# Top section for a plug-together window cleaner's ladder

## Who needs it and why
Window cleaners need a tapered rung ladder section that plugs on to our lower sections or stands alone as a short ladder. Its head must rest on a window mullion or a building's corner, never on the glass.

## Volume and cost
- 6,000 a year
- Factory cost: €75 at most

## In use
- One person of 150 kg, tools included
- EN 131, including 2,600 N on a rung and a 2,700 N proof load at the joint of a coupled set
- Longest set 6.5 m, leaning at 65 to 75 degrees
- Treads within 10 degrees of level while climbed
- At least 280 mm clear between the stiles at every rung
- Standing alone, highest tread at least 1.1 m above the floor
- Head at most 200 mm wide, steady on a square corner and on a flat mullion, leaving no marks
- The user runs the head up the wall while raising the ladder; it must not snag
- Outdoors in all weathers; water must drain out
- Worn feet and wall contacts replaced with hand tools

## Carrying
- At most 2.5 m long
- At most 6 kg

## Must fit the section below (already in production)
- Rung pitch: 280 mm.
- The lower section goes inside our feet. It narrows upwards by 1.5 degrees a side, and its tips end 215 mm above its stop blocks.
- Each outer side has a steel guide bar, 20 mm wide and 7.5 mm proud, rising 176 mm from a stop block.
- The bars' outer faces are 386 mm apart at the stops. The stops stand 3 mm further out and carry the weight.
- A round-nosed 12 mm sprung bolt sits 186 mm above each stop and stands 8 mm proud of the bar.

## Design

## What the loads come to

The climber weighs 1,500 N. Three cases size the ladder.

- **Rung:** 1,500 N at its middle, and 2,600 N in the test.
- **Wall:** on the longest set at 65 degrees, with the climber on the top rung 0.82 m below the wall contact, the push is 1,500 × (5.63 / 6.45) / tan 65° = 610 N. I use 650 N, to allow for the ladder's own weight.
- **Joint:** with the climber at the joint, 2.18 m below the wall contact, the moment is 1,500 × cos 65° × 2.18 × 4.27 / 6.45 = 915 Nm. That is 460 Nm a side, or about 480 with the ladder's weight. The proof load makes it about 830 Nm.

## A pointed head without pinched feet

The stiles start 420 mm apart between centres, so that they pass outside the lower section, and follow its 1.5 degree taper. At the head they must be about 127 mm apart. Running them straight there would leave only 211 mm clear at the top rung. So they keep the shallow taper past the last rung, then bend inward by 10 degrees at 1,680 mm. The top rung keeps 323 mm clear.

Five rungs fit the limits on length and tread height. Four would put the top tread at about 1.03 m at the lowest lean; six would make the section 2.54 m long. The first rung, 248 mm up the stile, clears the lower section's tips.

| Choice | Taken | Alternative | Why it loses |
|---|---|---|---|
| Stile line | Shallow taper, then one bend | Straight to the point | 211 mm clear at the top rung, against 280 |
| Rung joint | Expanded and flared cold | Welded | Heat softens 6063-T6 to about 65 MPa; the rung test puts 122 MPa at a held end |
| Coupling channel | Drawn steel | Aluminium | Saves about 0.35 kg, but at proof the flange reaches 255 MPa against a yield of 240 |
| Wall contacts | Rollers in front, rubber block behind | Rollers alone | The climbed ladder would rest on wheels |

## Treads that lie level on a leaning ladder

Each rung is a D-shaped tube, 30 mm deep, with a ribbed flat tread turned 20 degrees to the stile. It is level at a lean of 70 degrees and 5 degrees out at either end of the range.

The longest clear span is 382 mm and the section modulus about 1,017 mm³. With ends free to turn, 1,500 × 382 / 4 / 1,017 = 141 MPa, against a yield of 170. The 2,600 N test gives 122 MPa if the ends are held fully, but 244 if they are free. The rung therefore depends on its joints: to stay under 170, each end must hold 2,600 × 382 / 4 − 170 × 1,017 = 75,000 Nmm. That isn't shown yet; if the joints give less, the rung needs a thicker wall.

D-shaped holes in both broad walls of the stile stop the rung turning. Its end is expanded into them, swelled 1.4 mm a side between the walls and flared 2 mm a side outside, which locks the stile both ways.

The stile is a 25 x 73 mm box, with 1.3 mm broad walls and 1.75 mm narrow ones. Broad walls of 1.5 mm would add 0.32 kg and bring the ladder to 6.2 kg, against 6. At the rung holes the stile's modulus is about 4,650 mm³, so 480 Nm gives 103 MPa and the proof load 178, against 240 for 6061-T6.

## A joint that finds its own way home

A steel channel on each stile's inner face takes the guide bar. It is 21 mm wide inside, which leaves 0.5 mm a side. Its mouth opens by 3.5 mm a side over 10 mm, so the bar bears over 166 mm. A 30 degree ramp at the mouth lifts the sprung bolt, which drops into a 13 mm hole at 186 mm. The mouth stands on the stop.

The bar's couple is 480 / 0.111 = 4.3 kN at each end, peaking at 6 × 480,000 / 166² = 105 N/mm. Acting 3.75 mm up a 4 mm flange, that gives 148 MPa, and 255 at proof, against 355 for S355. A 3 mm flange would reach about 450.

A 2 mm steel angle on each side backs the flange and spreads the load. Eight 5 mm rivets hold each coupling; the moment puts about 1.0 kN on the worst, which is good for 4.7 kN in shear.

## Two faces for the wall

Two 100 mm rollers stand 32.5 mm in front of the stiles, for raising the ladder. They turn on a tube in a steel fork between the stile tips. If somebody does lean the ladder on them, each takes 325 N: 325 × 19.25 / 141 = 44 MPa in the tube.

For climbing, the ladder is turned so that the rubber block behind meets the wall. Its square notch, 13 mm deep, takes a corner, and the upper edge of its flanks rests on a mullion wider than the notch's 33 mm mouth. A 4 mm aluminium plate ties the tips together and passes the push to them: 650 × 101 / 4 / 133 = 123 MPa, against 240.

The same two screws hold block and fork. Ten-millimetre spacers let them clamp metal, not rubber.

A sign on each stile is to say that the block goes to the wall and the rollers are not for climbing on; its print isn't in the model yet. It is a 1 mm aluminium plate, riveted to the inner face between the first two rungs, where it can be seen from front and back and clears the lower section's tips. Its two rivets sit at the middle of the stile's depth, where bending hardly loads the wall.

## Feet that can be renewed

Each foot is a hard plug with a rubber sole moulded on. The sole is an arc of 68 mm radius, so it meets the floor on rubber at every lean from 65 to 75 degrees; the rubber also takes up the stile's 1.5 degrees sideways. One screw holds the foot, and two holes drain the stile.

## Making 6,000 a year

The cost aim decides three things: the channel is sawn from drawn section and not milled from solid; the rollers are stock wheels; and feet, angles and head plugs are each one part for both sides.

| Piece | Material | Process, and what it asks |
|---|---|---|
| Stiles | 6061-T6 | Extruded, milled, drilled, bent once, aged; 300 mm bend radius, well clear of the holes |
| Rungs, five lengths | 6063-T6 | Extruded, sawn, set cold in the stiles; even wall, small flare |
| Foot plugs | PP | Injection-moulded; thin walls, draft |
| Soles | TPE | Moulded over the plugs; keyed to them |
| Head plugs | TPE | Injection-moulded; ribs with a lead-in |
| Channels | S355, zinc-plated | Sawn, then milled and drilled in one set-up |
| Angles | S355, zinc-plated | Stamped, bent, welded to the channels before plating |
| Head plate | 6061-T6 | Stamped; rounded corners |
| Signs | 6061-T6 | Stamped, anodised, printed; print sealed into the surface |
| Fork | S235, zinc-plated black | Stamped, bent, tapped; holes clear of the bends |
| Axle | S235, zinc-plated | Sawn from tube, turned |
| Contact block | EPDM | Compression-moulded; cored back |

Rollers, stainless rivets, screws, clips, spacers and washers are bought.

## Putting it together

1. Weld and plate the couplings, then rivet them and the signs to the stiles.
2. Build the rollers into the fork.
3. Put the rungs into one stile, add the other, clamp to width and set the rung ends.
4. Rivet on the head plate.
5. Screw fork and block together through the plate.
6. Press in the head plugs and feet, and drive the foot screws.

## Check against the brief

| Target | Verdict |
|---|---|
| 150 kg | Met by calculation: rung at most 141 MPa against 170 |
| EN 131 | To be tested |
| Treads within 10° | Met, 5° at worst, with the block on the wall; up to 45° on the rollers, which nothing prevents |
| 280 mm clear | Met, 323 mm |
| Top tread 1.1 m | Met, 1.28 m at 65° |
| Head 200 mm | Met, 165 mm |
| Corner, mullion, no marks, no snagging | Shape provided; to be tested |
| Never on the glass | Open: on a flush mullion under 164 mm wide the block reaches the panes; the buyer must say how wide and proud the mullions are |
| Drainage | Two holes a foot, 3.9 mm at the narrowest; the one over the floor contact drains only through a groove in the sole; to be tested |
| All weathers | Not shown: the bars rub the channels' zinc, and steel sits on aluminium; salt-spray and sunlight tests are due before release |
| Hand-tool replacement | Met: one screw a foot, two for block and fork |
| 2.5 m long | Met, 2.26 m |
| 6 kg | Met on nominal sizes only, 5.9 kg: stiles 3.1, rungs 0.9, couplings 0.85, head 0.8, rest 0.2; the stiles' walls must come out less than 0.05 mm too thick, so a trial extrusion is to be weighed |
| Fit to the lower section | Met on nominal sizes; try on a master section. An even pitch across the joint needs its top rung 32 mm below the stops, which is to be confirmed |
| €75 | Not costed; every piece is to be priced at 6,000 a year |

The weak spots that remain:

- Steel couplings leave only 0.1 kg of the mass target to spare, and the stiles use that up if their walls come out 0.05 mm too thick. Before release a trial extrusion has to be weighed and bent, and its hold on rungs and rivets tested.
- The channel may take a slight local set at the ends of the bar's bearing under proof load, so a coupled pair must be tested.
- Nothing stops the section being plugged on back to front. Climbed on its rollers, its treads slope 35 to 45 degrees. Only the signs on the stiles warn against it, so it must not go on sale without them. The hazard stays open: the couplings must be keyed to fit one way, and the buyer asked what on the lower section could serve as the key. A key won't stop the whole ladder, or this section alone, being leaned on its rollers, so the head must also be changed to let only the block bear at a climbing lean.
- The flare stretches the rung's end by about 12 percent, so every flare is checked for cracks.
- The joint's 1 mm of play lets the head swing about 13 mm.
- The block's screws have only 2.8 mm of thread in the fork, and are thread-locked.

design.py (build123d, millimetres) builds the pieces and their assembly, and ends with product, the parts list, where each made piece names the folder of its shop programs. Its other words: bodies: what moves as one, the first standing still; joins: how the copies of a body hold; joints: a tree, each at 0 in the pose drawn; order: each copy with the way it comes from, and how far; show: about six seconds of the product at work; stands: false if it is held, hung or bolted down; mounted: what a wall, door or bench holds; set: formed after fitting; part_of: the larger machine; carries: the load of its use; yearly: how many are made in a year; spec: the ratings, loads, sizes and flows of such a product.

FILE: design.py
"""Pointed five-rung top section of a window cleaner's plug-together ladder."""
from math import cos, radians, sin, tan

from build123d import *


LEAN = 20  # from upright; the treads lie level at this lean, with the contact block on the wall
RIGHT, LEFT = 1, -1

# Stiles. Heights count along the stile from its cut lower end.
STILE_W, STILE_D, STILE_R = 25, 73, 2.5
STILE_WALL, STILE_EDGE = 1.3, 1.75  # broad walls and reinforced narrow ones
FOOT_SPAN = 420  # between the middles of the stiles
TAPER = 1.5  # a side, so that the feet fit outside the tips of the section below
BEND, BEND_R = 10, 300  # bent over a mandrel, so with no dimple in the inner wall
LOWER_LEG, UPPER_LEG = 1680, 555  # below and above the bend
TIP_SLOPE = TAPER + BEND

# Rungs
RUNGS, RUNG_PITCH, FIRST_RUNG = 5, 280, 248
RUNG_SIZE, RUNG_TOP, RUNG_R, RUNG_WALL = 30, 13.5, 3.5, 1.6  # the tread lies RUNG_TOP above the round's centre
GROOVES, GROOVE_PITCH, GROOVE_R, GROOVE_DEPTH = 9, 2.6, 0.9, 0.6
RUNG_PLAY = 0.55  # a side in the stile's holes, for the taper; taken up as the rung is expanded
FLARE_W, FLARE_H, FLARE_R = 2, 1.5, 1
SWELL, THINNING = 1.4, 0.1  # a side, between the stile's walls; the wall thins by this share of what the rung grows

# Plugs and soles
COLLAR_PROUD, COLLAR_DRAFT = 0.75, 1.5
SHANK_PLAY, SHANK_WALL, FLOOR_R, DRAFT = 0.8, 1.6, 0.5, 0.75
RIB_LEAD, RIB_PITCH = 1.2, 5  # barbed ribs round the shanks
CAP_H, CAP_R, COLLAR_H = 4.5, 1.2, 6
CAP_SHANK, CAP_FLOOR, CAP_LAND, CAP_GRIP = 20, 2.5, 2, 0.4  # soft ribs, squeezed so much a side
FOOT_SHANK, FOOT_FLOOR, FOOT_LAND = 30, 3.5, 0.5  # thin ribs at the bore's size, which crush where it is narrow
FOOT_SCREW_Z, BOSS_W, BOSS_L, BOSS_WALL, PILOT_D = 8, 8.5, 9, 2, 3.2  # one screw draws the shank against the stile's back wall
FOOT_SLOT = 9  # open slots pass the blind ends of the lowest rivets, so that a worn foot pulls out
DRAIN_D, DRAIN_SPAN = 4.5, 44  # through plug and sole
KEELS, KEEL_W, KEEL_PITCH, SOLE_WALL = 3, 2.4, 7, 4.5  # keels carry the sole
KEY_W, KEY_H, KEY_DEEP, KEY_SLOPE = 10, 2, 2, 20  # the sole's tongues in the collar
FOOT_H, SOLE_R, SOLE_EDGE = 27, 68, 1
TREADS, TREAD_STEP, TREAD_R, TREAD_DEPTH = 10, 5.8, 2, 0.9  # grooves across the sole; the step is an angle

# Couplings: each takes the 20 mm guide bar and the 12 mm sprung bolt of the section below, and its mouth stands on that bar's stop block
CHANNEL_W, CHANNEL_H, CHANNEL_L, CHANNEL_T = 29, 11, 207, 4
PLATE_W, PLATE_H, PLATE_T, PLATE_R, PLATE_BEND_R = 20, 9, 2, 3, 3  # an angle on each side, whose short leg backs the channel's flange
LOCK_AT, LOCK_HOLE, LOCK_CLEAR = 186, 13, 14  # the bolt bears in the channel and clears the stile
LEAD_W, LEAD_L = 3.5, 10  # the flanges' lead-in for the bar
RAMP_H, RAMP_ANGLE, RAMP_W, RAMP_OUT = 3.5, 30, 11, 1  # starts behind the foot's collar and lifts the bolt, which the taper then presses on back
RAMP_L = RAMP_H / tan(radians(RAMP_ANGLE))
RIVET_ROWS, RIVET_FIRST, RIVET_PITCH, RIVET_SPAN = 3, 21, 75, 53
PLATE_L = 2 * RIVET_FIRST + (RIVET_ROWS - 1) * RIVET_PITCH

# Signs: one on each stile's inner face, midway between the first two rungs
SIGN_W, SIGN_H, SIGN_T, SIGN_R, SIGN_RIVET_PITCH = 45, 70, 1, 3, 56
SIGN_AT = FIRST_RUNG + RUNG_PITCH / 2

# Head
HEAD_W, HEAD_H, HEAD_T, HEAD_R, HEAD_Z = 165, 50, 4, 6, 2184
HEAD_RIVET_PITCH = 25
BLOCK_W, BLOCK_H, BLOCK_T, BLOCK_R, BLOCK_EDGE, BLOCK_DRAFT = 164, 49, 25, 4, 2, 1
NOTCH_DEPTH = 15  # square V for a building's corner
SCREW_SPAN, SCREW_WELL, SCREW_FLOOR = 64, 17, 11.5  # the floor is squeezed to the spacer's length
SPACER_SEAT = 7.7  # the rubber grips each spacer
POCKET_W, POCKET_H, POCKET_DEPTH = 22, 36, 10  # over the rivet heads

# Rollers, axle and fork
ROLLER_D, ROLLER_W, TREAD_W, TYRE_CROWN, TYRE_EDGE, RIM_D = 100, 32, 23, 1.2, 3, 70
TYRE_BAND, TYRE_GROOVE = 9, 0.6  # two fine grooves round the tread
HUB_D, HUB_L, HUB_BORE, ROLLER_WALL, ROLLER_RIBS = 22, 35, 12, 3.5, 6
AXLE_Y = -19  # the rollers stand out at the front
AXLE_D, AXLE_BORE, AXLE_L, AXLE_CHAMFER = 11.8, 7, 96, 0.5  # a tube, which runs in the rollers' 12 mm bore
HUB_PLAY, CLIP_PLAY = 0.25, 0.4  # at each end of a hub; between clip and fork
FORK_W, FORK_T, FORK_R, FORK_HOLE = 28, 3, 3, 12.2  # held by the block's two screws, and comes out forward with both rollers

# Standard parts
RIVET_D, HEAD_RIVET_D, DRILLED_PLAY, PUNCHED_PLAY = 5, 4, 0.1, 0.2
RIVET_HEAD, RIVET_RIM, RIVET_CROWN, RIVET_BULB, RIVET_BORE = 2.1, 0.15, 0.42, 1.45, 0.6  # times the rivet's diameter
SINK_ANGLE = 120
SCREW_D, SCREW_L, SCREW_HEAD, SCREW_KEY, SCREW_HOLE = 4, 18, 7, 3, 4.5
TAPPING_D, TAPPING_L, TAPPING_HEAD, TAPPING_H, TAPPING_POINT = 4.2, 13, 8, 3.5, 3.4
SPACER_D, SPACER_BORE, SPACER_L = 8, 4.3, 10
BLOCK_WASHER_D, BLOCK_WASHER_BORE, BLOCK_WASHER_T = 16, 4.3, 1.2
HUB_SPACER_D, HUB_SPACER_BORE, HUB_SPACER_L = 20, 12.5, 12
CLIP_D, CLIP_T, CLIP_THROAT, CLIP_GROOVE_D, CLIP_GROOVE_W = 20, 1.2, 8.3, 10, 1.25  # DIN 6799

# Places in the upright ladder, whose origin lies midway between the stiles' lower ends
BEND_X = FOOT_SPAN / 2 - LOWER_LEG * sin(radians(TAPER))
BEND_Z = LOWER_LEG * cos(radians(TAPER))
ROLLER_X = (HUB_SPACER_L + HUB_L) / 2 + HUB_PLAY
FORK_X = ROLLER_X + HUB_L / 2 + HUB_PLAY + FORK_T  # the cheeks' outer faces
FORK_REACH = STILE_D / 2 - AXLE_Y
CLIP_X = FORK_X + CLIP_PLAY
RUNG_HEIGHTS = [FIRST_RUNG + n * RUNG_PITCH for n in range(RUNGS)]
RIVET_HEIGHTS = [RIVET_FIRST + n * RIVET_PITCH for n in range(RIVET_ROWS)]
PLATE_RIVETS = [(side * RIVET_SPAN / 2, height) for side in (-1, 1) for height in RIVET_HEIGHTS]
PLATE_HOLES = [((RIVET_SPAN - CHANNEL_W) / 2, height - PLATE_L / 2) for height in RIVET_HEIGHTS]
CHANNEL_RIVETS = [(0, RIVET_HEIGHTS[0]), (0, RIVET_HEIGHTS[-1])]  # through the floor, where the bar bears
SIGN_RIVETS = [(0, SIGN_AT + y) for y in (-SIGN_RIVET_PITCH / 2, SIGN_RIVET_PITCH / 2)]
HEAD_RIVETS = [(BEND_X - (HEAD_Z + z - BEND_Z) * tan(radians(TIP_SLOPE)), z) for z in (-HEAD_RIVET_PITCH / 2, HEAD_RIVET_PITCH / 2)]
HEAD_HOLES = [(side * x, z) for side in (-1, 1) for x, z in HEAD_RIVETS]
SCREW_HOLES = [(side * SCREW_SPAN / 2, 0) for side in (-1, 1)]
FLOOR = SOLE_R - (SOLE_R - FOOT_H - (STILE_W / 2 - SOLE_EDGE) * sin(radians(TAPER))) * cos(radians(LEAN))

LADDER = Pos(0, 0, FLOOR) * Rot(-LEAN, 0, 0)
STILE = Pos(FOOT_SPAN / 2, 0, 0) * Rot(0, -TAPER, 0)  # a stile's own frame: z up its lower leg, x outward
TIP = Pos(0, 0, LOWER_LEG) * Rot(0, -BEND, 0) * Pos(0, 0, UPPER_LEG)  # in the stile
INNER_FACE = Plane((-STILE_W / 2, 0, 0), x_dir=(0, -1, 0), z_dir=(-1, 0, 0)).location  # in the stile
HEAD = Plane((0, STILE_D / 2, HEAD_Z), x_dir=(-1, 0, 0), z_dir=(0, 1, 0)).location  # on the stiles' backs
FOOT_SCREW = Pos(0, STILE_D / 2, FOOT_SCREW_Z) * Rot(-90, 0, 0)  # in the foot
AXLE = Pos(0, AXLE_Y, HEAD_Z) * Rot(0, 90, 0)
ON_BASE = (Align.CENTER, Align.CENTER, Align.MIN)
UNDER_BASE = (Align.CENTER, Align.CENTER, Align.MAX)


def stile_outline(grow=0):
    with BuildSketch() as outline:
        RectangleRounded(STILE_W + 2 * grow, STILE_D + 2 * grow, STILE_R + grow)
    return outline.sketch


def stile_bore(grow=0):
    with BuildSketch() as bore:
        RectangleRounded(STILE_W + 2 * (grow - STILE_WALL), STILE_D + 2 * (grow - STILE_EDGE), STILE_R - STILE_WALL + max(grow, 0))
    return bore.sketch


def rung_outline(grow=0, drop=0, tilt=LEAN):
    """The rung's D, tread up, grown all round; drop lowers the tread alone."""
    half, top = RUNG_SIZE / 2 + grow, RUNG_TOP + grow - drop
    with BuildSketch() as outline:
        with BuildLine():
            Polyline((-half, 0), (-half, top), (half, top), (half, 0))
            ThreePointArc((half, 0), (0, -half), (-half, 0))
        make_face()
        fillet(outline.vertices().group_by(Axis.Y)[-1], RUNG_R + grow)
    return outline.sketch.rotate(Axis.Z, tilt)


def rung_profile(grow=0):
    """The outside, with its ribbed tread."""
    with BuildSketch() as profile:
        add(rung_outline(grow, tilt=0))
        with Locations((0, RUNG_TOP + grow + GROOVE_R - GROOVE_DEPTH)), GridLocations(GROOVE_PITCH, 0, GROOVES, 1):
            Circle(GROOVE_R, mode=Mode.SUBTRACT)
    return profile.sketch.rotate(Axis.Z, LEAN)


def rung_bore(grow=0):
    return rung_outline(grow * (1 + THINNING) - RUNG_WALL, GROOVE_DEPTH)


def back_holes(hand):
    """For the head plate's rivets and the foot's screw, in the stile's frame: (place with z out of the wall, diameter)"""
    rivets = [STILE.inverse() * Pos(x, hand * STILE_D / 2, HEAD_Z + z) * Rot(-hand * 90, 0, 0) for x, z in HEAD_RIVETS]
    return [(place, HEAD_RIVET_D + DRILLED_PLAY) for place in rivets] + [(Rot(0, 0, 0 if hand == RIGHT else 180) * FOOT_SCREW, SCREW_HOLE)]


def make_stile(hand):
    with BuildPart() as stile:
        with BuildLine() as path:
            FilletPolyline((0, 0, 0), (0, 0, LOWER_LEG), TIP.position, radius=BEND_R)
        with BuildSketch():
            add(stile_outline())
            add(stile_bore(), mode=Mode.SUBTRACT)
        sweep(path=path.line)
        with BuildSketch(*[Plane.YZ.shift_origin((0, 0, height)) for height in RUNG_HEIGHTS]):
            add(rung_outline(RUNG_PLAY, tilt=hand * LEAN))
        extrude(amount=STILE_W, both=True, mode=Mode.SUBTRACT)
        with Locations(INNER_FACE):
            with Locations(*PLATE_RIVETS, *CHANNEL_RIVETS, *SIGN_RIVETS):
                Hole((RIVET_D + DRILLED_PLAY) / 2, depth=2 * STILE_WALL)
            with Locations((0, LOCK_AT)):
                Hole(LOCK_CLEAR / 2, depth=2 * STILE_WALL)  # room for the locking bolt's nose
        for place, d in back_holes(hand):
            with Locations(place):
                Hole(d / 2, depth=2 * STILE_WALL)
    return stile.part


def make_right_stile():
    return make_stile(RIGHT)


def make_left_stile():
    return make_stile(LEFT)


def make_rung(n):
    """Rung n from the foot, as set cold: expanded into both walls of each stile, swelled between them and flared outside."""
    reach = FOOT_SPAN / 2 - RUNG_HEIGHTS[n - 1] * sin(radians(TAPER))  # to the middle of the stile
    middle = Plane(Pos(reach, 0, 0) * Rot(0, -TAPER, 0) * Plane.YZ.location)
    inside = STILE_W / 2 - STILE_WALL
    with BuildPart() as end:
        for grow, half in ((RUNG_PLAY, STILE_W / 2), (SWELL, inside)):
            with BuildSketch(middle):
                add(rung_profile(grow))
            extrude(amount=half, both=True)
        with BuildSketch(middle.offset(STILE_W / 2)):
            add(rung_outline(FLARE_W))
        extrude(amount=FLARE_H)
        with BuildSketch(middle.offset(-inside)):
            add(rung_bore(RUNG_PLAY))
        extrude(amount=2 * STILE_W, mode=Mode.SUBTRACT)
        with BuildSketch(middle):
            add(rung_bore(SWELL))
        extrude(amount=inside - RUNG_WALL, both=True, mode=Mode.SUBTRACT)
        fillet(end.faces().filter_by(middle).sort_by(Axis.X)[-1].edges(), FLARE_R)
    with BuildPart() as rung:
        with BuildSketch(Plane.YZ):
            add(rung_profile())
        extrude(amount=reach - inside - STILE_WALL / 2)
        add(end.part)
        with BuildSketch(Plane.YZ):
            add(rung_bore())
        extrude(amount=reach, mode=Mode.SUBTRACT)
        mirror(about=Plane.YZ)
    return rung.part


def plug_shank(length, land, grip=0):
    """Goes into the stile: a solid shank with barbed ribs all round."""
    with BuildPart() as rib:
        with BuildSketch():
            add(stile_bore(grip))
        extrude(amount=-RIB_LEAD - land)
        top = rib.faces().sort_by(Axis.Z)[-1]
        chamfer(top.edges(), SHANK_PLAY / 2 + grip, RIB_LEAD, reference=top)
    with BuildPart() as shank:
        with BuildSketch():
            add(stile_bore(-SHANK_PLAY))
        extrude(amount=length)
        with Locations(*[(0, 0, z) for z in range(length, 0, -RIB_PITCH)]):
            add(rib.part)
    return shank.part


def plug_core(length, collar, floor):
    """The hollow in a plug, from the shank's end down to the floor."""
    with BuildPart() as core:
        with BuildSketch(Plane.XY.offset(length)):
            add(stile_bore(-SHANK_PLAY - SHANK_WALL))
        extrude(amount=floor - length - collar, taper=DRAFT)
        fillet(core.edges().group_by(Axis.Z)[0], FLOOR_R)
    return core.part


def foot_boss():
    """Takes the foot's screw; stands on the plug's floor and lies against the stile's back wall."""
    floor, back = FOOT_FLOOR - COLLAR_H, STILE_D / 2 - STILE_EDGE
    with BuildPart() as boss:
        with BuildSketch(Plane.XY.offset(floor)), Locations((0, back)):
            RectangleRounded(BOSS_W, 2 * BOSS_L, BOSS_W / 4)
        extrude(amount=FOOT_SCREW_Z + BOSS_W / 2 - floor, taper=DRAFT)
        split(bisect_by=Plane.XZ.offset(-back))
    return boss.part


def boss_pocket():
    """Cores the boss from below; the sole fills it."""
    with BuildPart() as pocket:
        with BuildSketch(Plane.XY.offset(FOOT_SCREW_Z - BOSS_W / 2)), Locations((0, STILE_D / 2 - STILE_EDGE - BOSS_L / 2)):
            RectangleRounded(BOSS_W - 2 * BOSS_WALL, BOSS_L - 2 * BOSS_WALL, FLOOR_R)
        extrude(amount=-FOOT_H, taper=-DRAFT)
    return pocket.part


def foot_drains():
    with BuildPart() as drains:
        with BuildSketch(Plane.XY.offset(-FOOT_H)), GridLocations(0, DRAIN_SPAN, 1, 2):
            Circle(DRAIN_D / 2)
        extrude(amount=FOOT_H, taper=DRAFT)
    return drains.part


def sole_arch(inset=0):
    with BuildPart() as arch:
        with Locations((0, 0, SOLE_R - FOOT_H)):
            Cylinder(SOLE_R - inset, 2 * STILE_W, rotation=(0, 90, 0))
    return arch.part


def make_head_plug():
    with BuildPart() as plug:
        with BuildSketch():
            add(stile_outline(COLLAR_PROUD))
        extrude(amount=-CAP_H, taper=COLLAR_DRAFT)
        fillet(plug.edges().group_by(Axis.Z)[0], CAP_R)
        add(plug_shank(CAP_SHANK, CAP_LAND, CAP_GRIP))
        add(plug_core(CAP_SHANK, CAP_H, CAP_FLOOR), mode=Mode.SUBTRACT)
    return plug.part


def make_foot_plug():
    with BuildPart() as plug:
        with BuildSketch(Plane.XY.offset(-COLLAR_H)):
            with GridLocations(KEEL_PITCH, 0, KEELS, 1):
                Rectangle(KEEL_W, STILE_D - 2 * SOLE_WALL)
        extrude(amount=COLLAR_H - FOOT_H, taper=DRAFT)
        add(sole_arch(SOLE_WALL), mode=Mode.INTERSECT)
        with BuildSketch():
            add(stile_outline(COLLAR_PROUD))
        extrude(amount=-COLLAR_H, taper=COLLAR_DRAFT)
        with BuildSketch(Plane.XY.offset(-COLLAR_H)):
            with GridLocations(0, STILE_D + 2 * COLLAR_PROUD, 1, 2):
                Rectangle(KEY_W, 2 * KEY_DEEP)
        extrude(amount=KEY_H, taper=KEY_SLOPE, mode=Mode.SUBTRACT)
        add(plug_shank(FOOT_SHANK, FOOT_LAND))
        add(plug_core(FOOT_SHANK, COLLAR_H, FOOT_FLOOR), mode=Mode.SUBTRACT)
        with BuildSketch(Plane.YZ), Locations((0, RIVET_FIRST + FOOT_SHANK / 2)), GridLocations(RIVET_SPAN / 2, 0, 3, 1):
            SlotCenterToCenter(FOOT_SHANK, FOOT_SLOT, rotation=90)
        extrude(amount=STILE_W, both=True, mode=Mode.SUBTRACT)
        add(foot_boss())
        add([boss_pocket(), foot_drains()], mode=Mode.SUBTRACT)
        with Locations(FOOT_SCREW):
            Hole(PILOT_D / 2, depth=TAPPING_L)
    return plug.part


def make_foot_sole():
    with BuildPart() as sole:
        with BuildSketch():
            add(stile_outline(COLLAR_PROUD))
        extrude(amount=-FOOT_H - 1, taper=COLLAR_DRAFT)
        split(bisect_by=Plane.XY.offset(KEY_H - COLLAR_H), keep=Keep.BOTTOM)
        add(boss_pocket())
        add(sole_arch(), mode=Mode.INTERSECT)
        fillet(sole.faces().sort_by(Axis.Z)[0].edges(), SOLE_EDGE)
        with BuildSketch(Plane.YZ), Locations((0, SOLE_R - FOOT_H)):
            with PolarLocations(SOLE_R + TREAD_R - TREAD_DEPTH, TREADS, 270 - (TREADS - 1) * TREAD_STEP / 2, TREADS * TREAD_STEP):
                Circle(TREAD_R)
        extrude(amount=STILE_W, both=True, mode=Mode.SUBTRACT)
        add([make_foot_plug(), foot_drains()], mode=Mode.SUBTRACT)
    return sole.part


def make_coupling_plate():
    """An angle; x = 0 lies against the channel."""
    with BuildPart() as plate:
        with BuildSketch(Plane.XZ) as section:
            Rectangle(PLATE_W, PLATE_H, align=Align.MIN)
            fillet(section.vertices().group_by(Axis.X)[0].sort_by(Axis.Y)[0], PLATE_BEND_R + PLATE_T)
            with Locations((PLATE_T, PLATE_T)):
                RectangleRounded(2 * PLATE_W, 2 * PLATE_H, PLATE_BEND_R, align=Align.MIN, mode=Mode.SUBTRACT)
        extrude(amount=PLATE_L / 2, both=True)
        fillet(plate.edges().filter_by(Axis.Z).group_by(Axis.X)[-1], PLATE_R)
        fillet(plate.edges().filter_by(Axis.X).group_by(Axis.Z)[-1], PLATE_T)
        with Locations(*PLATE_HOLES):
            Hole((RIVET_D + PUNCHED_PLAY) / 2)
    return plate.part


def make_coupling_channel():
    """Square-cornered drawn section, along x from its mouth."""
    clear = CHANNEL_W - 2 * CHANNEL_T
    with BuildPart() as channel:
        with BuildSketch(Plane.YZ):
            Rectangle(CHANNEL_W, CHANNEL_H, align=(Align.CENTER, Align.MIN))
            with Locations((0, CHANNEL_T)):
                Rectangle(clear, CHANNEL_H, align=(Align.CENTER, Align.MIN), mode=Mode.SUBTRACT)
        extrude(amount=CHANNEL_L)
        with BuildSketch(Plane.XY.offset(CHANNEL_T)):
            Polygon((0, -clear / 2 - LEAD_W), (LEAD_L, -clear / 2), (LEAD_L, clear / 2), (0, clear / 2 + LEAD_W), align=None)
        extrude(amount=CHANNEL_H, mode=Mode.SUBTRACT)
        with BuildSketch(Plane.XY.offset(CHANNEL_T)), Locations((-RAMP_OUT, 0)):
            SlotCenterToCenter(RAMP_W, 2 * (RAMP_L + RAMP_OUT), rotation=90)
        extrude(amount=-CHANNEL_T, taper=90 - RAMP_ANGLE, mode=Mode.SUBTRACT)
        with Locations((LOCK_AT, 0, CHANNEL_T)):
            Hole(LOCK_HOLE / 2)
        with Locations(*[(height, y, CHANNEL_T) for y, height in CHANNEL_RIVETS]):
            CounterSinkHole((RIVET_D + DRILLED_PLAY) / 2, RIVET_HEAD * RIVET_D / 2, counter_sink_angle=SINK_ANGLE)
    return channel.part


def make_head_plate():
    with BuildPart() as plate:
        with BuildSketch():
            RectangleRounded(HEAD_W, HEAD_H, HEAD_R)
            with Locations(*HEAD_HOLES):
                Circle((HEAD_RIVET_D + PUNCHED_PLAY) / 2, mode=Mode.SUBTRACT)
            with Locations(*SCREW_HOLES):
                Circle(SCREW_HOLE / 2, mode=Mode.SUBTRACT)
        extrude(amount=HEAD_T)
    return plate.part


def make_stile_sign():
    """Its print is not drawn."""
    with BuildPart() as sign:
        with BuildSketch():
            RectangleRounded(SIGN_W, SIGN_H, SIGN_R)
            with GridLocations(0, SIGN_RIVET_PITCH, 1, 2):
                Circle((RIVET_D + PUNCHED_PLAY) / 2, mode=Mode.SUBTRACT)
        extrude(amount=SIGN_T)
    return sign.part

def make_contact_block():
    with BuildPart() as block:
        with BuildSketch():
            RectangleRounded(BLOCK_W, BLOCK_H, BLOCK_R)
        extrude(amount=BLOCK_T, taper=BLOCK_DRAFT)
        with BuildSketch(Plane.XZ), Locations((0, BLOCK_T)):
            RegularPolygon(NOTCH_DEPTH, 4)
        extrude(amount=BLOCK_H, both=True, mode=Mode.SUBTRACT)
        fillet(block.edges().filter_by(Axis.Y).filter_by_position(Axis.X, -2 * NOTCH_DEPTH, 2 * NOTCH_DEPTH), BLOCK_R)  # the notch's root and lips
        fillet(block.edges().group_by(Axis.Z)[-1].filter_by(Axis.X), BLOCK_EDGE)  # runs on all round the face
        with BuildSketch(Plane.XY.offset(BLOCK_T)), Locations(*SCREW_HOLES):
            Circle(SCREW_WELL / 2 + BLOCK_T * tan(radians(BLOCK_DRAFT)))
        extrude(amount=SCREW_FLOOR - BLOCK_T, taper=BLOCK_DRAFT, mode=Mode.SUBTRACT)
        with Locations(*SCREW_HOLES):
            Hole(SPACER_SEAT / 2)
        with BuildSketch(), GridLocations(sum(x for x, z in HEAD_RIVETS), 0, 2, 1):
            RectangleRounded(POCKET_W, POCKET_H, BLOCK_R)
        extrude(amount=POCKET_DEPTH, taper=BLOCK_DRAFT, mode=Mode.SUBTRACT)
    return block.part

def make_roller_fork():
    """A U of flat strip, its back on z = 0."""
    with BuildPart() as fork:
        with BuildSketch(Plane.XZ) as section:
            Rectangle(2 * FORK_X, FORK_REACH, align=(Align.CENTER, Align.MIN))
            fillet(section.vertices().group_by(Axis.Y)[0], FORK_R + FORK_T)
            with Locations((0, FORK_T)):
                RectangleRounded(2 * (FORK_X - FORK_T), 2 * FORK_REACH, FORK_R, align=(Align.CENTER, Align.MIN), mode=Mode.SUBTRACT)
        extrude(amount=FORK_W / 2, both=True)
        with Locations((0, 0, FORK_REACH)):
            with GridLocations(2 * FORK_X - FORK_T, 0, 2, 1):
                Cylinder(FORK_W / 2, FORK_T, rotation=(0, 90, 0))
            Cylinder(FORK_HOLE / 2, AXLE_L, rotation=(0, 90, 0), mode=Mode.SUBTRACT)
        with Locations(*SCREW_HOLES):
            Hole(SCREW_D / 2)  # tapped
    return fork.part


def make_axle():
    with BuildPart() as axle:
        Cylinder(AXLE_D / 2, AXLE_L)
        chamfer(axle.edges().filter_by(GeomType.CIRCLE), AXLE_CHAMFER)
        Hole(AXLE_BORE / 2)
        with Locations((0, 0, CLIP_X), (0, 0, -CLIP_X - CLIP_GROOVE_W)):
            add(make_ring(CLIP_D, CLIP_GROOVE_D, CLIP_GROOVE_W), mode=Mode.SUBTRACT)
    return axle.part


def make_roller_centre():
    inside = RIM_D / 2 - ROLLER_WALL
    with BuildPart() as centre:
        Cylinder(RIM_D / 2, ROLLER_W)
        Hole(inside)
        fillet(centre.edges().filter_by(GeomType.CIRCLE).group_by(SortBy.RADIUS)[0], ROLLER_WALL / 2)
        Cylinder(inside, ROLLER_WALL)  # web
        with PolarLocations((inside + HUB_D / 2) / 2, ROLLER_RIBS):
            Box(inside - HUB_D / 2 + 2, ROLLER_WALL * 0.7, ROLLER_W * 0.75)
        Cylinder(HUB_D / 2, HUB_L)
        Hole(HUB_BORE / 2)
    return centre.part


def make_roller_tyre():
    shoulder = ROLLER_D / 2 - TYRE_CROWN
    with BuildPart() as tyre:
        with BuildSketch(Plane.XZ) as section:
            with BuildLine():
                Polyline((shoulder, TREAD_W / 2), (RIM_D / 2, ROLLER_W / 2), (RIM_D / 2, -ROLLER_W / 2), (shoulder, -TREAD_W / 2))
                ThreePointArc((shoulder, -TREAD_W / 2), (ROLLER_D / 2, 0), (shoulder, TREAD_W / 2))
            make_face()
            fillet(section.vertices().group_by(Axis.X)[-1], TYRE_EDGE)
            with Locations((ROLLER_D / 2, 0)), GridLocations(0, TYRE_BAND, 1, 2):
                Circle(TYRE_GROOVE, mode=Mode.SUBTRACT)
        revolve(axis=Axis.Z)
    return tyre.part


def make_blind_rivet(d, grip, countersunk=False):
    """As set, with the broken mandrel left in its blind end."""
    head, rim, crown, bulb, bore = (d * size for size in (RIVET_HEAD / 2, RIVET_RIM, RIVET_CROWN, RIVET_BULB / 2, RIVET_BORE / 2))
    sink = (head - d / 2) / tan(radians(SINK_ANGLE / 2)) if countersunk else 0
    with BuildPart() as rivet:
        with BuildSketch(Plane.XZ):
            with BuildLine():
                Polyline((head, 0), (d / 2, -sink), (d / 2, -grip), (bulb, -grip), (d / 2, -grip - d), (0, -grip - d), (0, -rim), (bore, -rim))
                if countersunk:
                    Polyline((bore, -rim), (bore, 0), (head, 0))
                else:
                    Line((bore, -rim), (bore, crown))
                    TangentArc((bore, crown), (head, rim), tangent=(1, 0))
                    Line((head, rim), (head, 0))
            make_face()
        revolve(axis=Axis.Z)
    return rivet.part


def make_axle_clip():
    with BuildPart() as clip:
        add(make_ring(CLIP_D, CLIP_GROOVE_D, CLIP_T))
        Box(CLIP_D, CLIP_THROAT, 2 * CLIP_T, align=(Align.MIN, Align.CENTER, Align.CENTER), mode=Mode.SUBTRACT)
    return clip.part


def make_block_screw():
    with BuildPart() as screw:
        Cylinder(SCREW_HEAD / 2, SCREW_D, align=ON_BASE)
        Cylinder(SCREW_D / 2, SCREW_L, align=UNDER_BASE)
        with BuildSketch(Plane.XY.offset(SCREW_D)):
            RegularPolygon(SCREW_KEY / 2, 6, major_radius=False)
        extrude(amount=-SCREW_D / 2, mode=Mode.SUBTRACT)
    return screw.part


def make_foot_screw():
    with BuildPart() as screw:
        Cylinder(TAPPING_HEAD / 2, TAPPING_H, align=ON_BASE)
        Cylinder(TAPPING_D / 2, TAPPING_L, align=UNDER_BASE)
        fillet(screw.edges().group_by(Axis.Z)[-1], TAPPING_H / 2)
        tip = screw.faces().sort_by(Axis.Z)[0]
        chamfer(tip.edges(), TAPPING_POINT / 2, TAPPING_POINT, reference=tip)
    return screw.part


def make_ring(d, bore, thickness):
    with BuildPart() as ring:
        Cylinder(d / 2, thickness, align=ON_BASE)
        Hole(bore / 2)
    return ring.part


if __name__ == "__main__":
    sides = [LADDER * Rot(0, 0, turn) * STILE for turn in (0, 180)]  # right, left
    feet = [side * Rot(0, 0, turn) for side, turn in zip(sides, (0, 180))]  # y to the back
    rungs = [LADDER * Pos(0, 0, height * cos(radians(TAPER))) for height in RUNG_HEIGHTS]
    head, axle = LADDER * HEAD, LADDER * AXLE
    axle_ends = [axle * Rot(turn, 0, 0) for turn in (0, 180)]  # z outward, x down the ladder
    plates = [INNER_FACE * Pos(0, PLATE_L / 2) * Rot(0, 0, turn) * Pos(CHANNEL_W / 2, 0) for turn in (0, 180)]
    washer_seat = HEAD_T + SPACER_L
    foot_plug, foot_sole, foot_screw, head_plug = make_foot_plug(), make_foot_sole(), make_foot_screw(), make_head_plug()
    plate, channel = make_coupling_plate(), make_coupling_channel()
    plate_rivet, head_rivet = make_blind_rivet(RIVET_D, PLATE_T + STILE_WALL), make_blind_rivet(HEAD_RIVET_D, HEAD_T + STILE_EDGE)
    channel_rivet = make_blind_rivet(RIVET_D, CHANNEL_T + STILE_WALL, countersunk=True)
    sign, sign_rivet = make_stile_sign(), make_blind_rivet(RIVET_D, SIGN_T + STILE_WALL)
    centre, tyre, clip = make_roller_centre(), make_roller_tyre(), make_axle_clip()
    screw, block_spacer = make_block_screw(), make_ring(SPACER_D, SPACER_BORE, SPACER_L)
    block_washer = make_ring(BLOCK_WASHER_D, BLOCK_WASHER_BORE, BLOCK_WASHER_T)
    assembly = Compound(children=[
        sides[0] * make_right_stile(),  # Right stile-1
        sides[1] * make_left_stile(),  # Left stile-1
        rungs[0] * make_rung(1),  # First rung-1
        rungs[1] * make_rung(2),  # Second rung-1
        rungs[2] * make_rung(3),  # Third rung-1
        rungs[3] * make_rung(4),  # Fourth rung-1
        rungs[4] * make_rung(5),  # Fifth rung-1
        *[foot * foot_plug for foot in feet],  # Foot plug
        *[foot * foot_sole for foot in feet],  # Foot sole
        *[foot * FOOT_SCREW * foot_screw for foot in feet],  # Foot screw
        *[side * TIP * Rot(180, 0, 0) * head_plug for side in sides],  # Head plug
        *[side * place * plate for side in sides for place in plates],  # Coupling plate
        *[side * INNER_FACE * Rot(0, 0, 90) * channel for side in sides],  # Coupling channel
        *[side * INNER_FACE * Pos(x, y, PLATE_T) * plate_rivet for side in sides for x, y in PLATE_RIVETS],  # Coupling blind rivet
        *[side * INNER_FACE * Pos(x, y, CHANNEL_T) * channel_rivet for side in sides for x, y in CHANNEL_RIVETS],  # Channel blind rivet
        *[side * INNER_FACE * Pos(0, SIGN_AT) * sign for side in sides],  # Stile sign
        *[side * INNER_FACE * Pos(x, y, SIGN_T) * sign_rivet for side in sides for x, y in SIGN_RIVETS],  # Sign blind rivet
        head * make_head_plate(),  # Head plate-1
        *[head * Pos(x, y, HEAD_T) * head_rivet for x, y in HEAD_HOLES],  # Head blind rivet
        head * Pos(0, 0, HEAD_T) * make_contact_block(),  # Contact block-1
        *[head * Pos(x, y, HEAD_T) * block_spacer for x, y in SCREW_HOLES],  # Block spacer
        *[head * Pos(x, y, washer_seat) * block_washer for x, y in SCREW_HOLES],  # Block washer
        *[head * Pos(x, y, washer_seat + BLOCK_WASHER_T) * screw for x, y in SCREW_HOLES],  # Block screw, thread lock
        head * Rot(180, 0, 0) * make_roller_fork(),  # Roller fork-1
        axle * make_axle(),  # Axle-1
        axle * Pos(0, 0, -HUB_SPACER_L / 2) * make_ring(HUB_SPACER_D, HUB_SPACER_BORE, HUB_SPACER_L),  # Hub spacer-1
        *[end * Pos(0, 0, ROLLER_X) * centre for end in axle_ends],  # Roller centre
        *[end * Pos(0, 0, ROLLER_X) * tyre for end in axle_ends],  # Roller tyre
        *[end * Pos(0, 0, CLIP_X) * clip for end in axle_ends],  # Axle clip
    ])


def way(x, y, z, frame=LADDER):
    """A direction of the upright ladder, or of another frame, as the ladder leans."""
    return (frame * Pos(x, y, z)).position - frame.position


def copies(name, first, last):
    return [f"{name}-{n}" for n in range(first, last + 1)]


ALUMINIUM = {"material": "aluminium 6061-T6", "finish": "aluminium"}
STEEL = {"material": "mild steel S235", "finish": "zinc steel"}
COUPLING_STEEL = {**STEEL, "material": "structural steel S355"}
ROLLER = "solid wheel 100 x 32, hub 35, bore 12, plain bearing, grey rubber, 70 kg"
RIVET = {"material": "stainless steel 304", "finish": "stainless steel", "set": True}  # ISO 15983 and 15984: in shear 4700 N at 5 mm, 2700 N at 4
RUNG_NAMES = ["First rung", "Second rung", "Third rung", "Fourth rung", "Fifth rung"]
RUNG_COPIES = [f"{name}-1" for name in RUNG_NAMES]
STILES = {1: "Right stile-1", 2: "Left stile-1"}
FRAMES = {1: LADDER * STILE, 2: LADDER * Rot(0, 0, 180) * STILE}
WALL_PUSH = 650  # N, on the longest set, with the climber at the top

product = {
    "name": "Window cleaner's ladder, pointed top section with wall rollers",
    "yearly": 6000,
    "pieces": {
        "Right stile": {"folder": "right_stile", **ALUMINIUM},
        "Left stile": {"folder": "left_stile", **ALUMINIUM},
        **{name: {"folder": f"rung_{n}", "set": True, **ALUMINIUM, "material": "aluminium 6063-T6"} for n, name in enumerate(RUNG_NAMES, 1)},
        "Foot plug": {"folder": "foot_plug", "material": "PP", "finish": "#0f5596 plastic"},
        "Foot sole": {"folder": "foot_sole", "material": "TPE", "finish": "black rubber"},
        "Head plug": {"folder": "head_plug", "material": "TPE", "finish": "#0f5596 plastic"},
        "Coupling plate": {"folder": "coupling_plate", **COUPLING_STEEL},
        "Coupling channel": {"folder": "coupling_channel", **COUPLING_STEEL},
        "Stile sign": {"folder": "stile_sign", **ALUMINIUM},
        "Head plate": {"folder": "head_plate", **ALUMINIUM},
        "Contact block": {"folder": "contact_block", "material": "rubber EPDM", "finish": "#d5dcdb rubber"},
        "Roller fork": {"folder": "roller_fork", **STEEL, "finish": "blackened steel"},  # zinc-plated and passivated black
        "Axle": {"folder": "axle", **STEEL},
        "Roller centre": {"bought": ROLLER, "material": "PP", "finish": "black plastic", "grams": 50},  # centre and tyre come as one wheel
        "Roller tyre": {"bought": ROLLER, "material": "TPE", "finish": "#74879b rubber", "grams": 115},
        "Foot screw": {"bought": f"TAPPING {TAPPING_D}x{TAPPING_L}", "finish": "zinc steel"},
        "Axle clip": {"bought": f"DIN6799 {CLIP_GROOVE_D}", "finish": "zinc steel"},
        "Hub spacer": {"bought": "round spacer M12 x 12, bore 12.5, outside 20, nylon", "material": "PA6", "finish": "black plastic", "grams": 2.6},
        "Coupling blind rivet": {"bought": "stainless blind rivet 5 x 8, dome, A2, grip 2 to 4", "grams": 2.2, **RIVET},
        "Channel blind rivet": {"bought": "stainless blind rivet 5 x 10, countersunk, A2, grip 4 to 6", "grams": 2, **RIVET},
        "Sign blind rivet": {"bought": "stainless blind rivet 5 x 8, dome, A2, grip 2 to 4", "grams": 2.2, **RIVET},  # the couplings' rivet
        "Head blind rivet": {"bought": "stainless blind rivet 4 x 10, dome, A2, grip 4.5 to 6.5", "grams": 1.4, **RIVET},
        "Block spacer": {"bought": "aluminium round spacer M4 x 10, plain, outside 8", "material": "aluminium", "finish": "plain aluminium", "grams": 0.97},
        "Block screw, thread lock": {"bought": f"ISO4762 M{SCREW_D}x{SCREW_L}", "finish": "zinc steel"},
        "Block washer": {"bought": "large or penny washer M4, 16 x 1.2, zinc steel", "material": "mild steel", "finish": "zinc steel", "grams": 1.76},
    },
    "bodies": {"frame": list(STILES.values()), "right roller": ["Roller centre-1", "Roller tyre-1"], "left roller": ["Roller centre-2", "Roller tyre-2"]},
    "joins": [
        *[[rung, stile, "stake"] for rung in RUNG_COPIES for stile in STILES.values()],  # expanded, swelled and flared cold
        *[[f"Head plug-{n}", stile, "press"] for n, stile in STILES.items()],
        *[[f"Foot sole-{n}", f"Foot plug-{n}", "overmould"] for n in STILES],
        *[[f"Coupling channel-{n}", plate, "weld"] for n in STILES
          for plate in copies("Coupling plate", 2 * n - 1, 2 * n)],  # four MIG stitches of 25 mm along the top of each short leg; their beads are not drawn
    ],
    "joints": [{"name": f"{body} spin", "type": "hinge", "on": "frame", "moves": body, "at": (LADDER * AXLE * Pos(0, 0, x)).position, "axis": [1, 0, 0]}
               for body, x in (("right roller", ROLLER_X), ("left roller", -ROLLER_X))],
    "order": [
        *[{"group": f"coupling {n}", "steps": [
            {"put": [f"Coupling channel-{n}"]},
            {"put": copies("Coupling plate", 2 * n - 1, 2 * n), "from": way(-1, 0, 0, FRAMES[n]), "travel": 20}]} for n in STILES],
        *[{"group": f"foot {n}", "steps": [
            {"put": [f"Foot plug-{n}"]},
            {"put": [f"Foot sole-{n}"], "from": way(0, 0, -1, FRAMES[n]), "travel": 30}]} for n in STILES],  # not pushed on but moulded on
        *[{"group": f"stile {n}", "steps": [
            {"put": [stile]},
            {"put": [f"@coupling {n}"], "from": way(-1, 0, 0, FRAMES[n]), "travel": 30},
            {"put": copies("Channel blind rivet", 2 * n - 1, 2 * n) + copies("Coupling blind rivet", 6 * n - 5, 6 * n),
             "from": way(-1, 0, 0, FRAMES[n]), "travel": 20},
            {"put": [f"Stile sign-{n}"], "from": way(-1, 0, 0, FRAMES[n]), "travel": 20},
            {"put": copies("Sign blind rivet", 2 * n - 1, 2 * n), "from": way(-1, 0, 0, FRAMES[n]), "travel": 20}]} for n, stile in STILES.items()],
        {"group": "rollers", "steps": [
            {"put": ["Roller fork-1"]},
            *[{"put": [f"Roller centre-{n}", f"Roller tyre-{n}"], "from": way(0, -1, 0), "travel": 70} for n in (1, 2)],
            {"put": ["Hub spacer-1"], "from": way(0, -1, 0), "travel": 70},
            {"put": ["Axle-1"], "from": [1, 0, 0], "travel": 100},
            {"put": copies("Axle clip", 1, 2), "from": way(0, 0, 1), "travel": 20}]},
        {"put": ["@stile 2"]},
        {"put": RUNG_COPIES, "from": [1, 0, 0], "travel": 60},
        {"put": ["@stile 1"], "from": [1, 0, 0], "travel": 80},  # then the frame is clamped to width and the rung ends are set
        {"put": ["Head plate-1"], "from": way(0, 1, 0), "travel": 30},
        {"put": copies("Head blind rivet", 1, 4), "from": way(0, 1, 0), "travel": 20},
        {"put": ["@rollers"], "from": way(0, -1, 0), "travel": 90},
        {"put": ["Contact block-1"], "from": way(0, 1, 0), "travel": 30},
        {"put": copies("Block spacer", 1, 2), "from": way(0, 1, 0), "travel": 30},
        {"put": copies("Block washer", 1, 2), "from": way(0, 1, 0), "travel": 30},
        {"put": copies("Block screw, thread lock", 1, 2), "from": way(0, 1, 0), "travel": 40},
        *[{"put": [f"Head plug-{n}"], "from": way(0, 0, 1, FRAMES[n] * TIP), "travel": 30} for n in STILES],
        *[{"put": [f"@foot {n}"], "from": way(0, 0, -1, FRAMES[n]), "travel": 45} for n in STILES],
        {"put": copies("Foot screw", 1, 2), "from": way(0, 1, 0), "travel": 20},
    ],
    "show": [{"move": {"right roller spin": 720, "left roller spin": 720}, "seconds": 3},
             {"move": {"right roller spin": 0, "left roller spin": 0}, "seconds": 3}],
    "carries": [{"on": [rung], "newtons": 1500} for rung in ("First rung-1", "Fifth rung-1")],  # one climber of 150 kg, on any one rung
    "stands": False,  # it leans
    "part_of": "plug-together window cleaner's ladder",
    "mounted": copies("Coupling channel", 1, 2),  # on the guide bars of the section below
    "spec": {"size": [450, None, None], "grams": 5900, "use": "outdoor",
             "loads": [{"on": "Contact block-1", "newtons": WALL_PUSH, "way": [0, -1, 0]},
                       *[{"on": tyre, "newtons": WALL_PUSH / 2, "way": way(0, cos(radians(LEAN)), -sin(radians(LEAN)))}
                         for tyre in copies("Roller tyre", 1, 2)]]},  # the rollers bear as much, though they only run the ladder up the wall and it isn't climbed on them
}
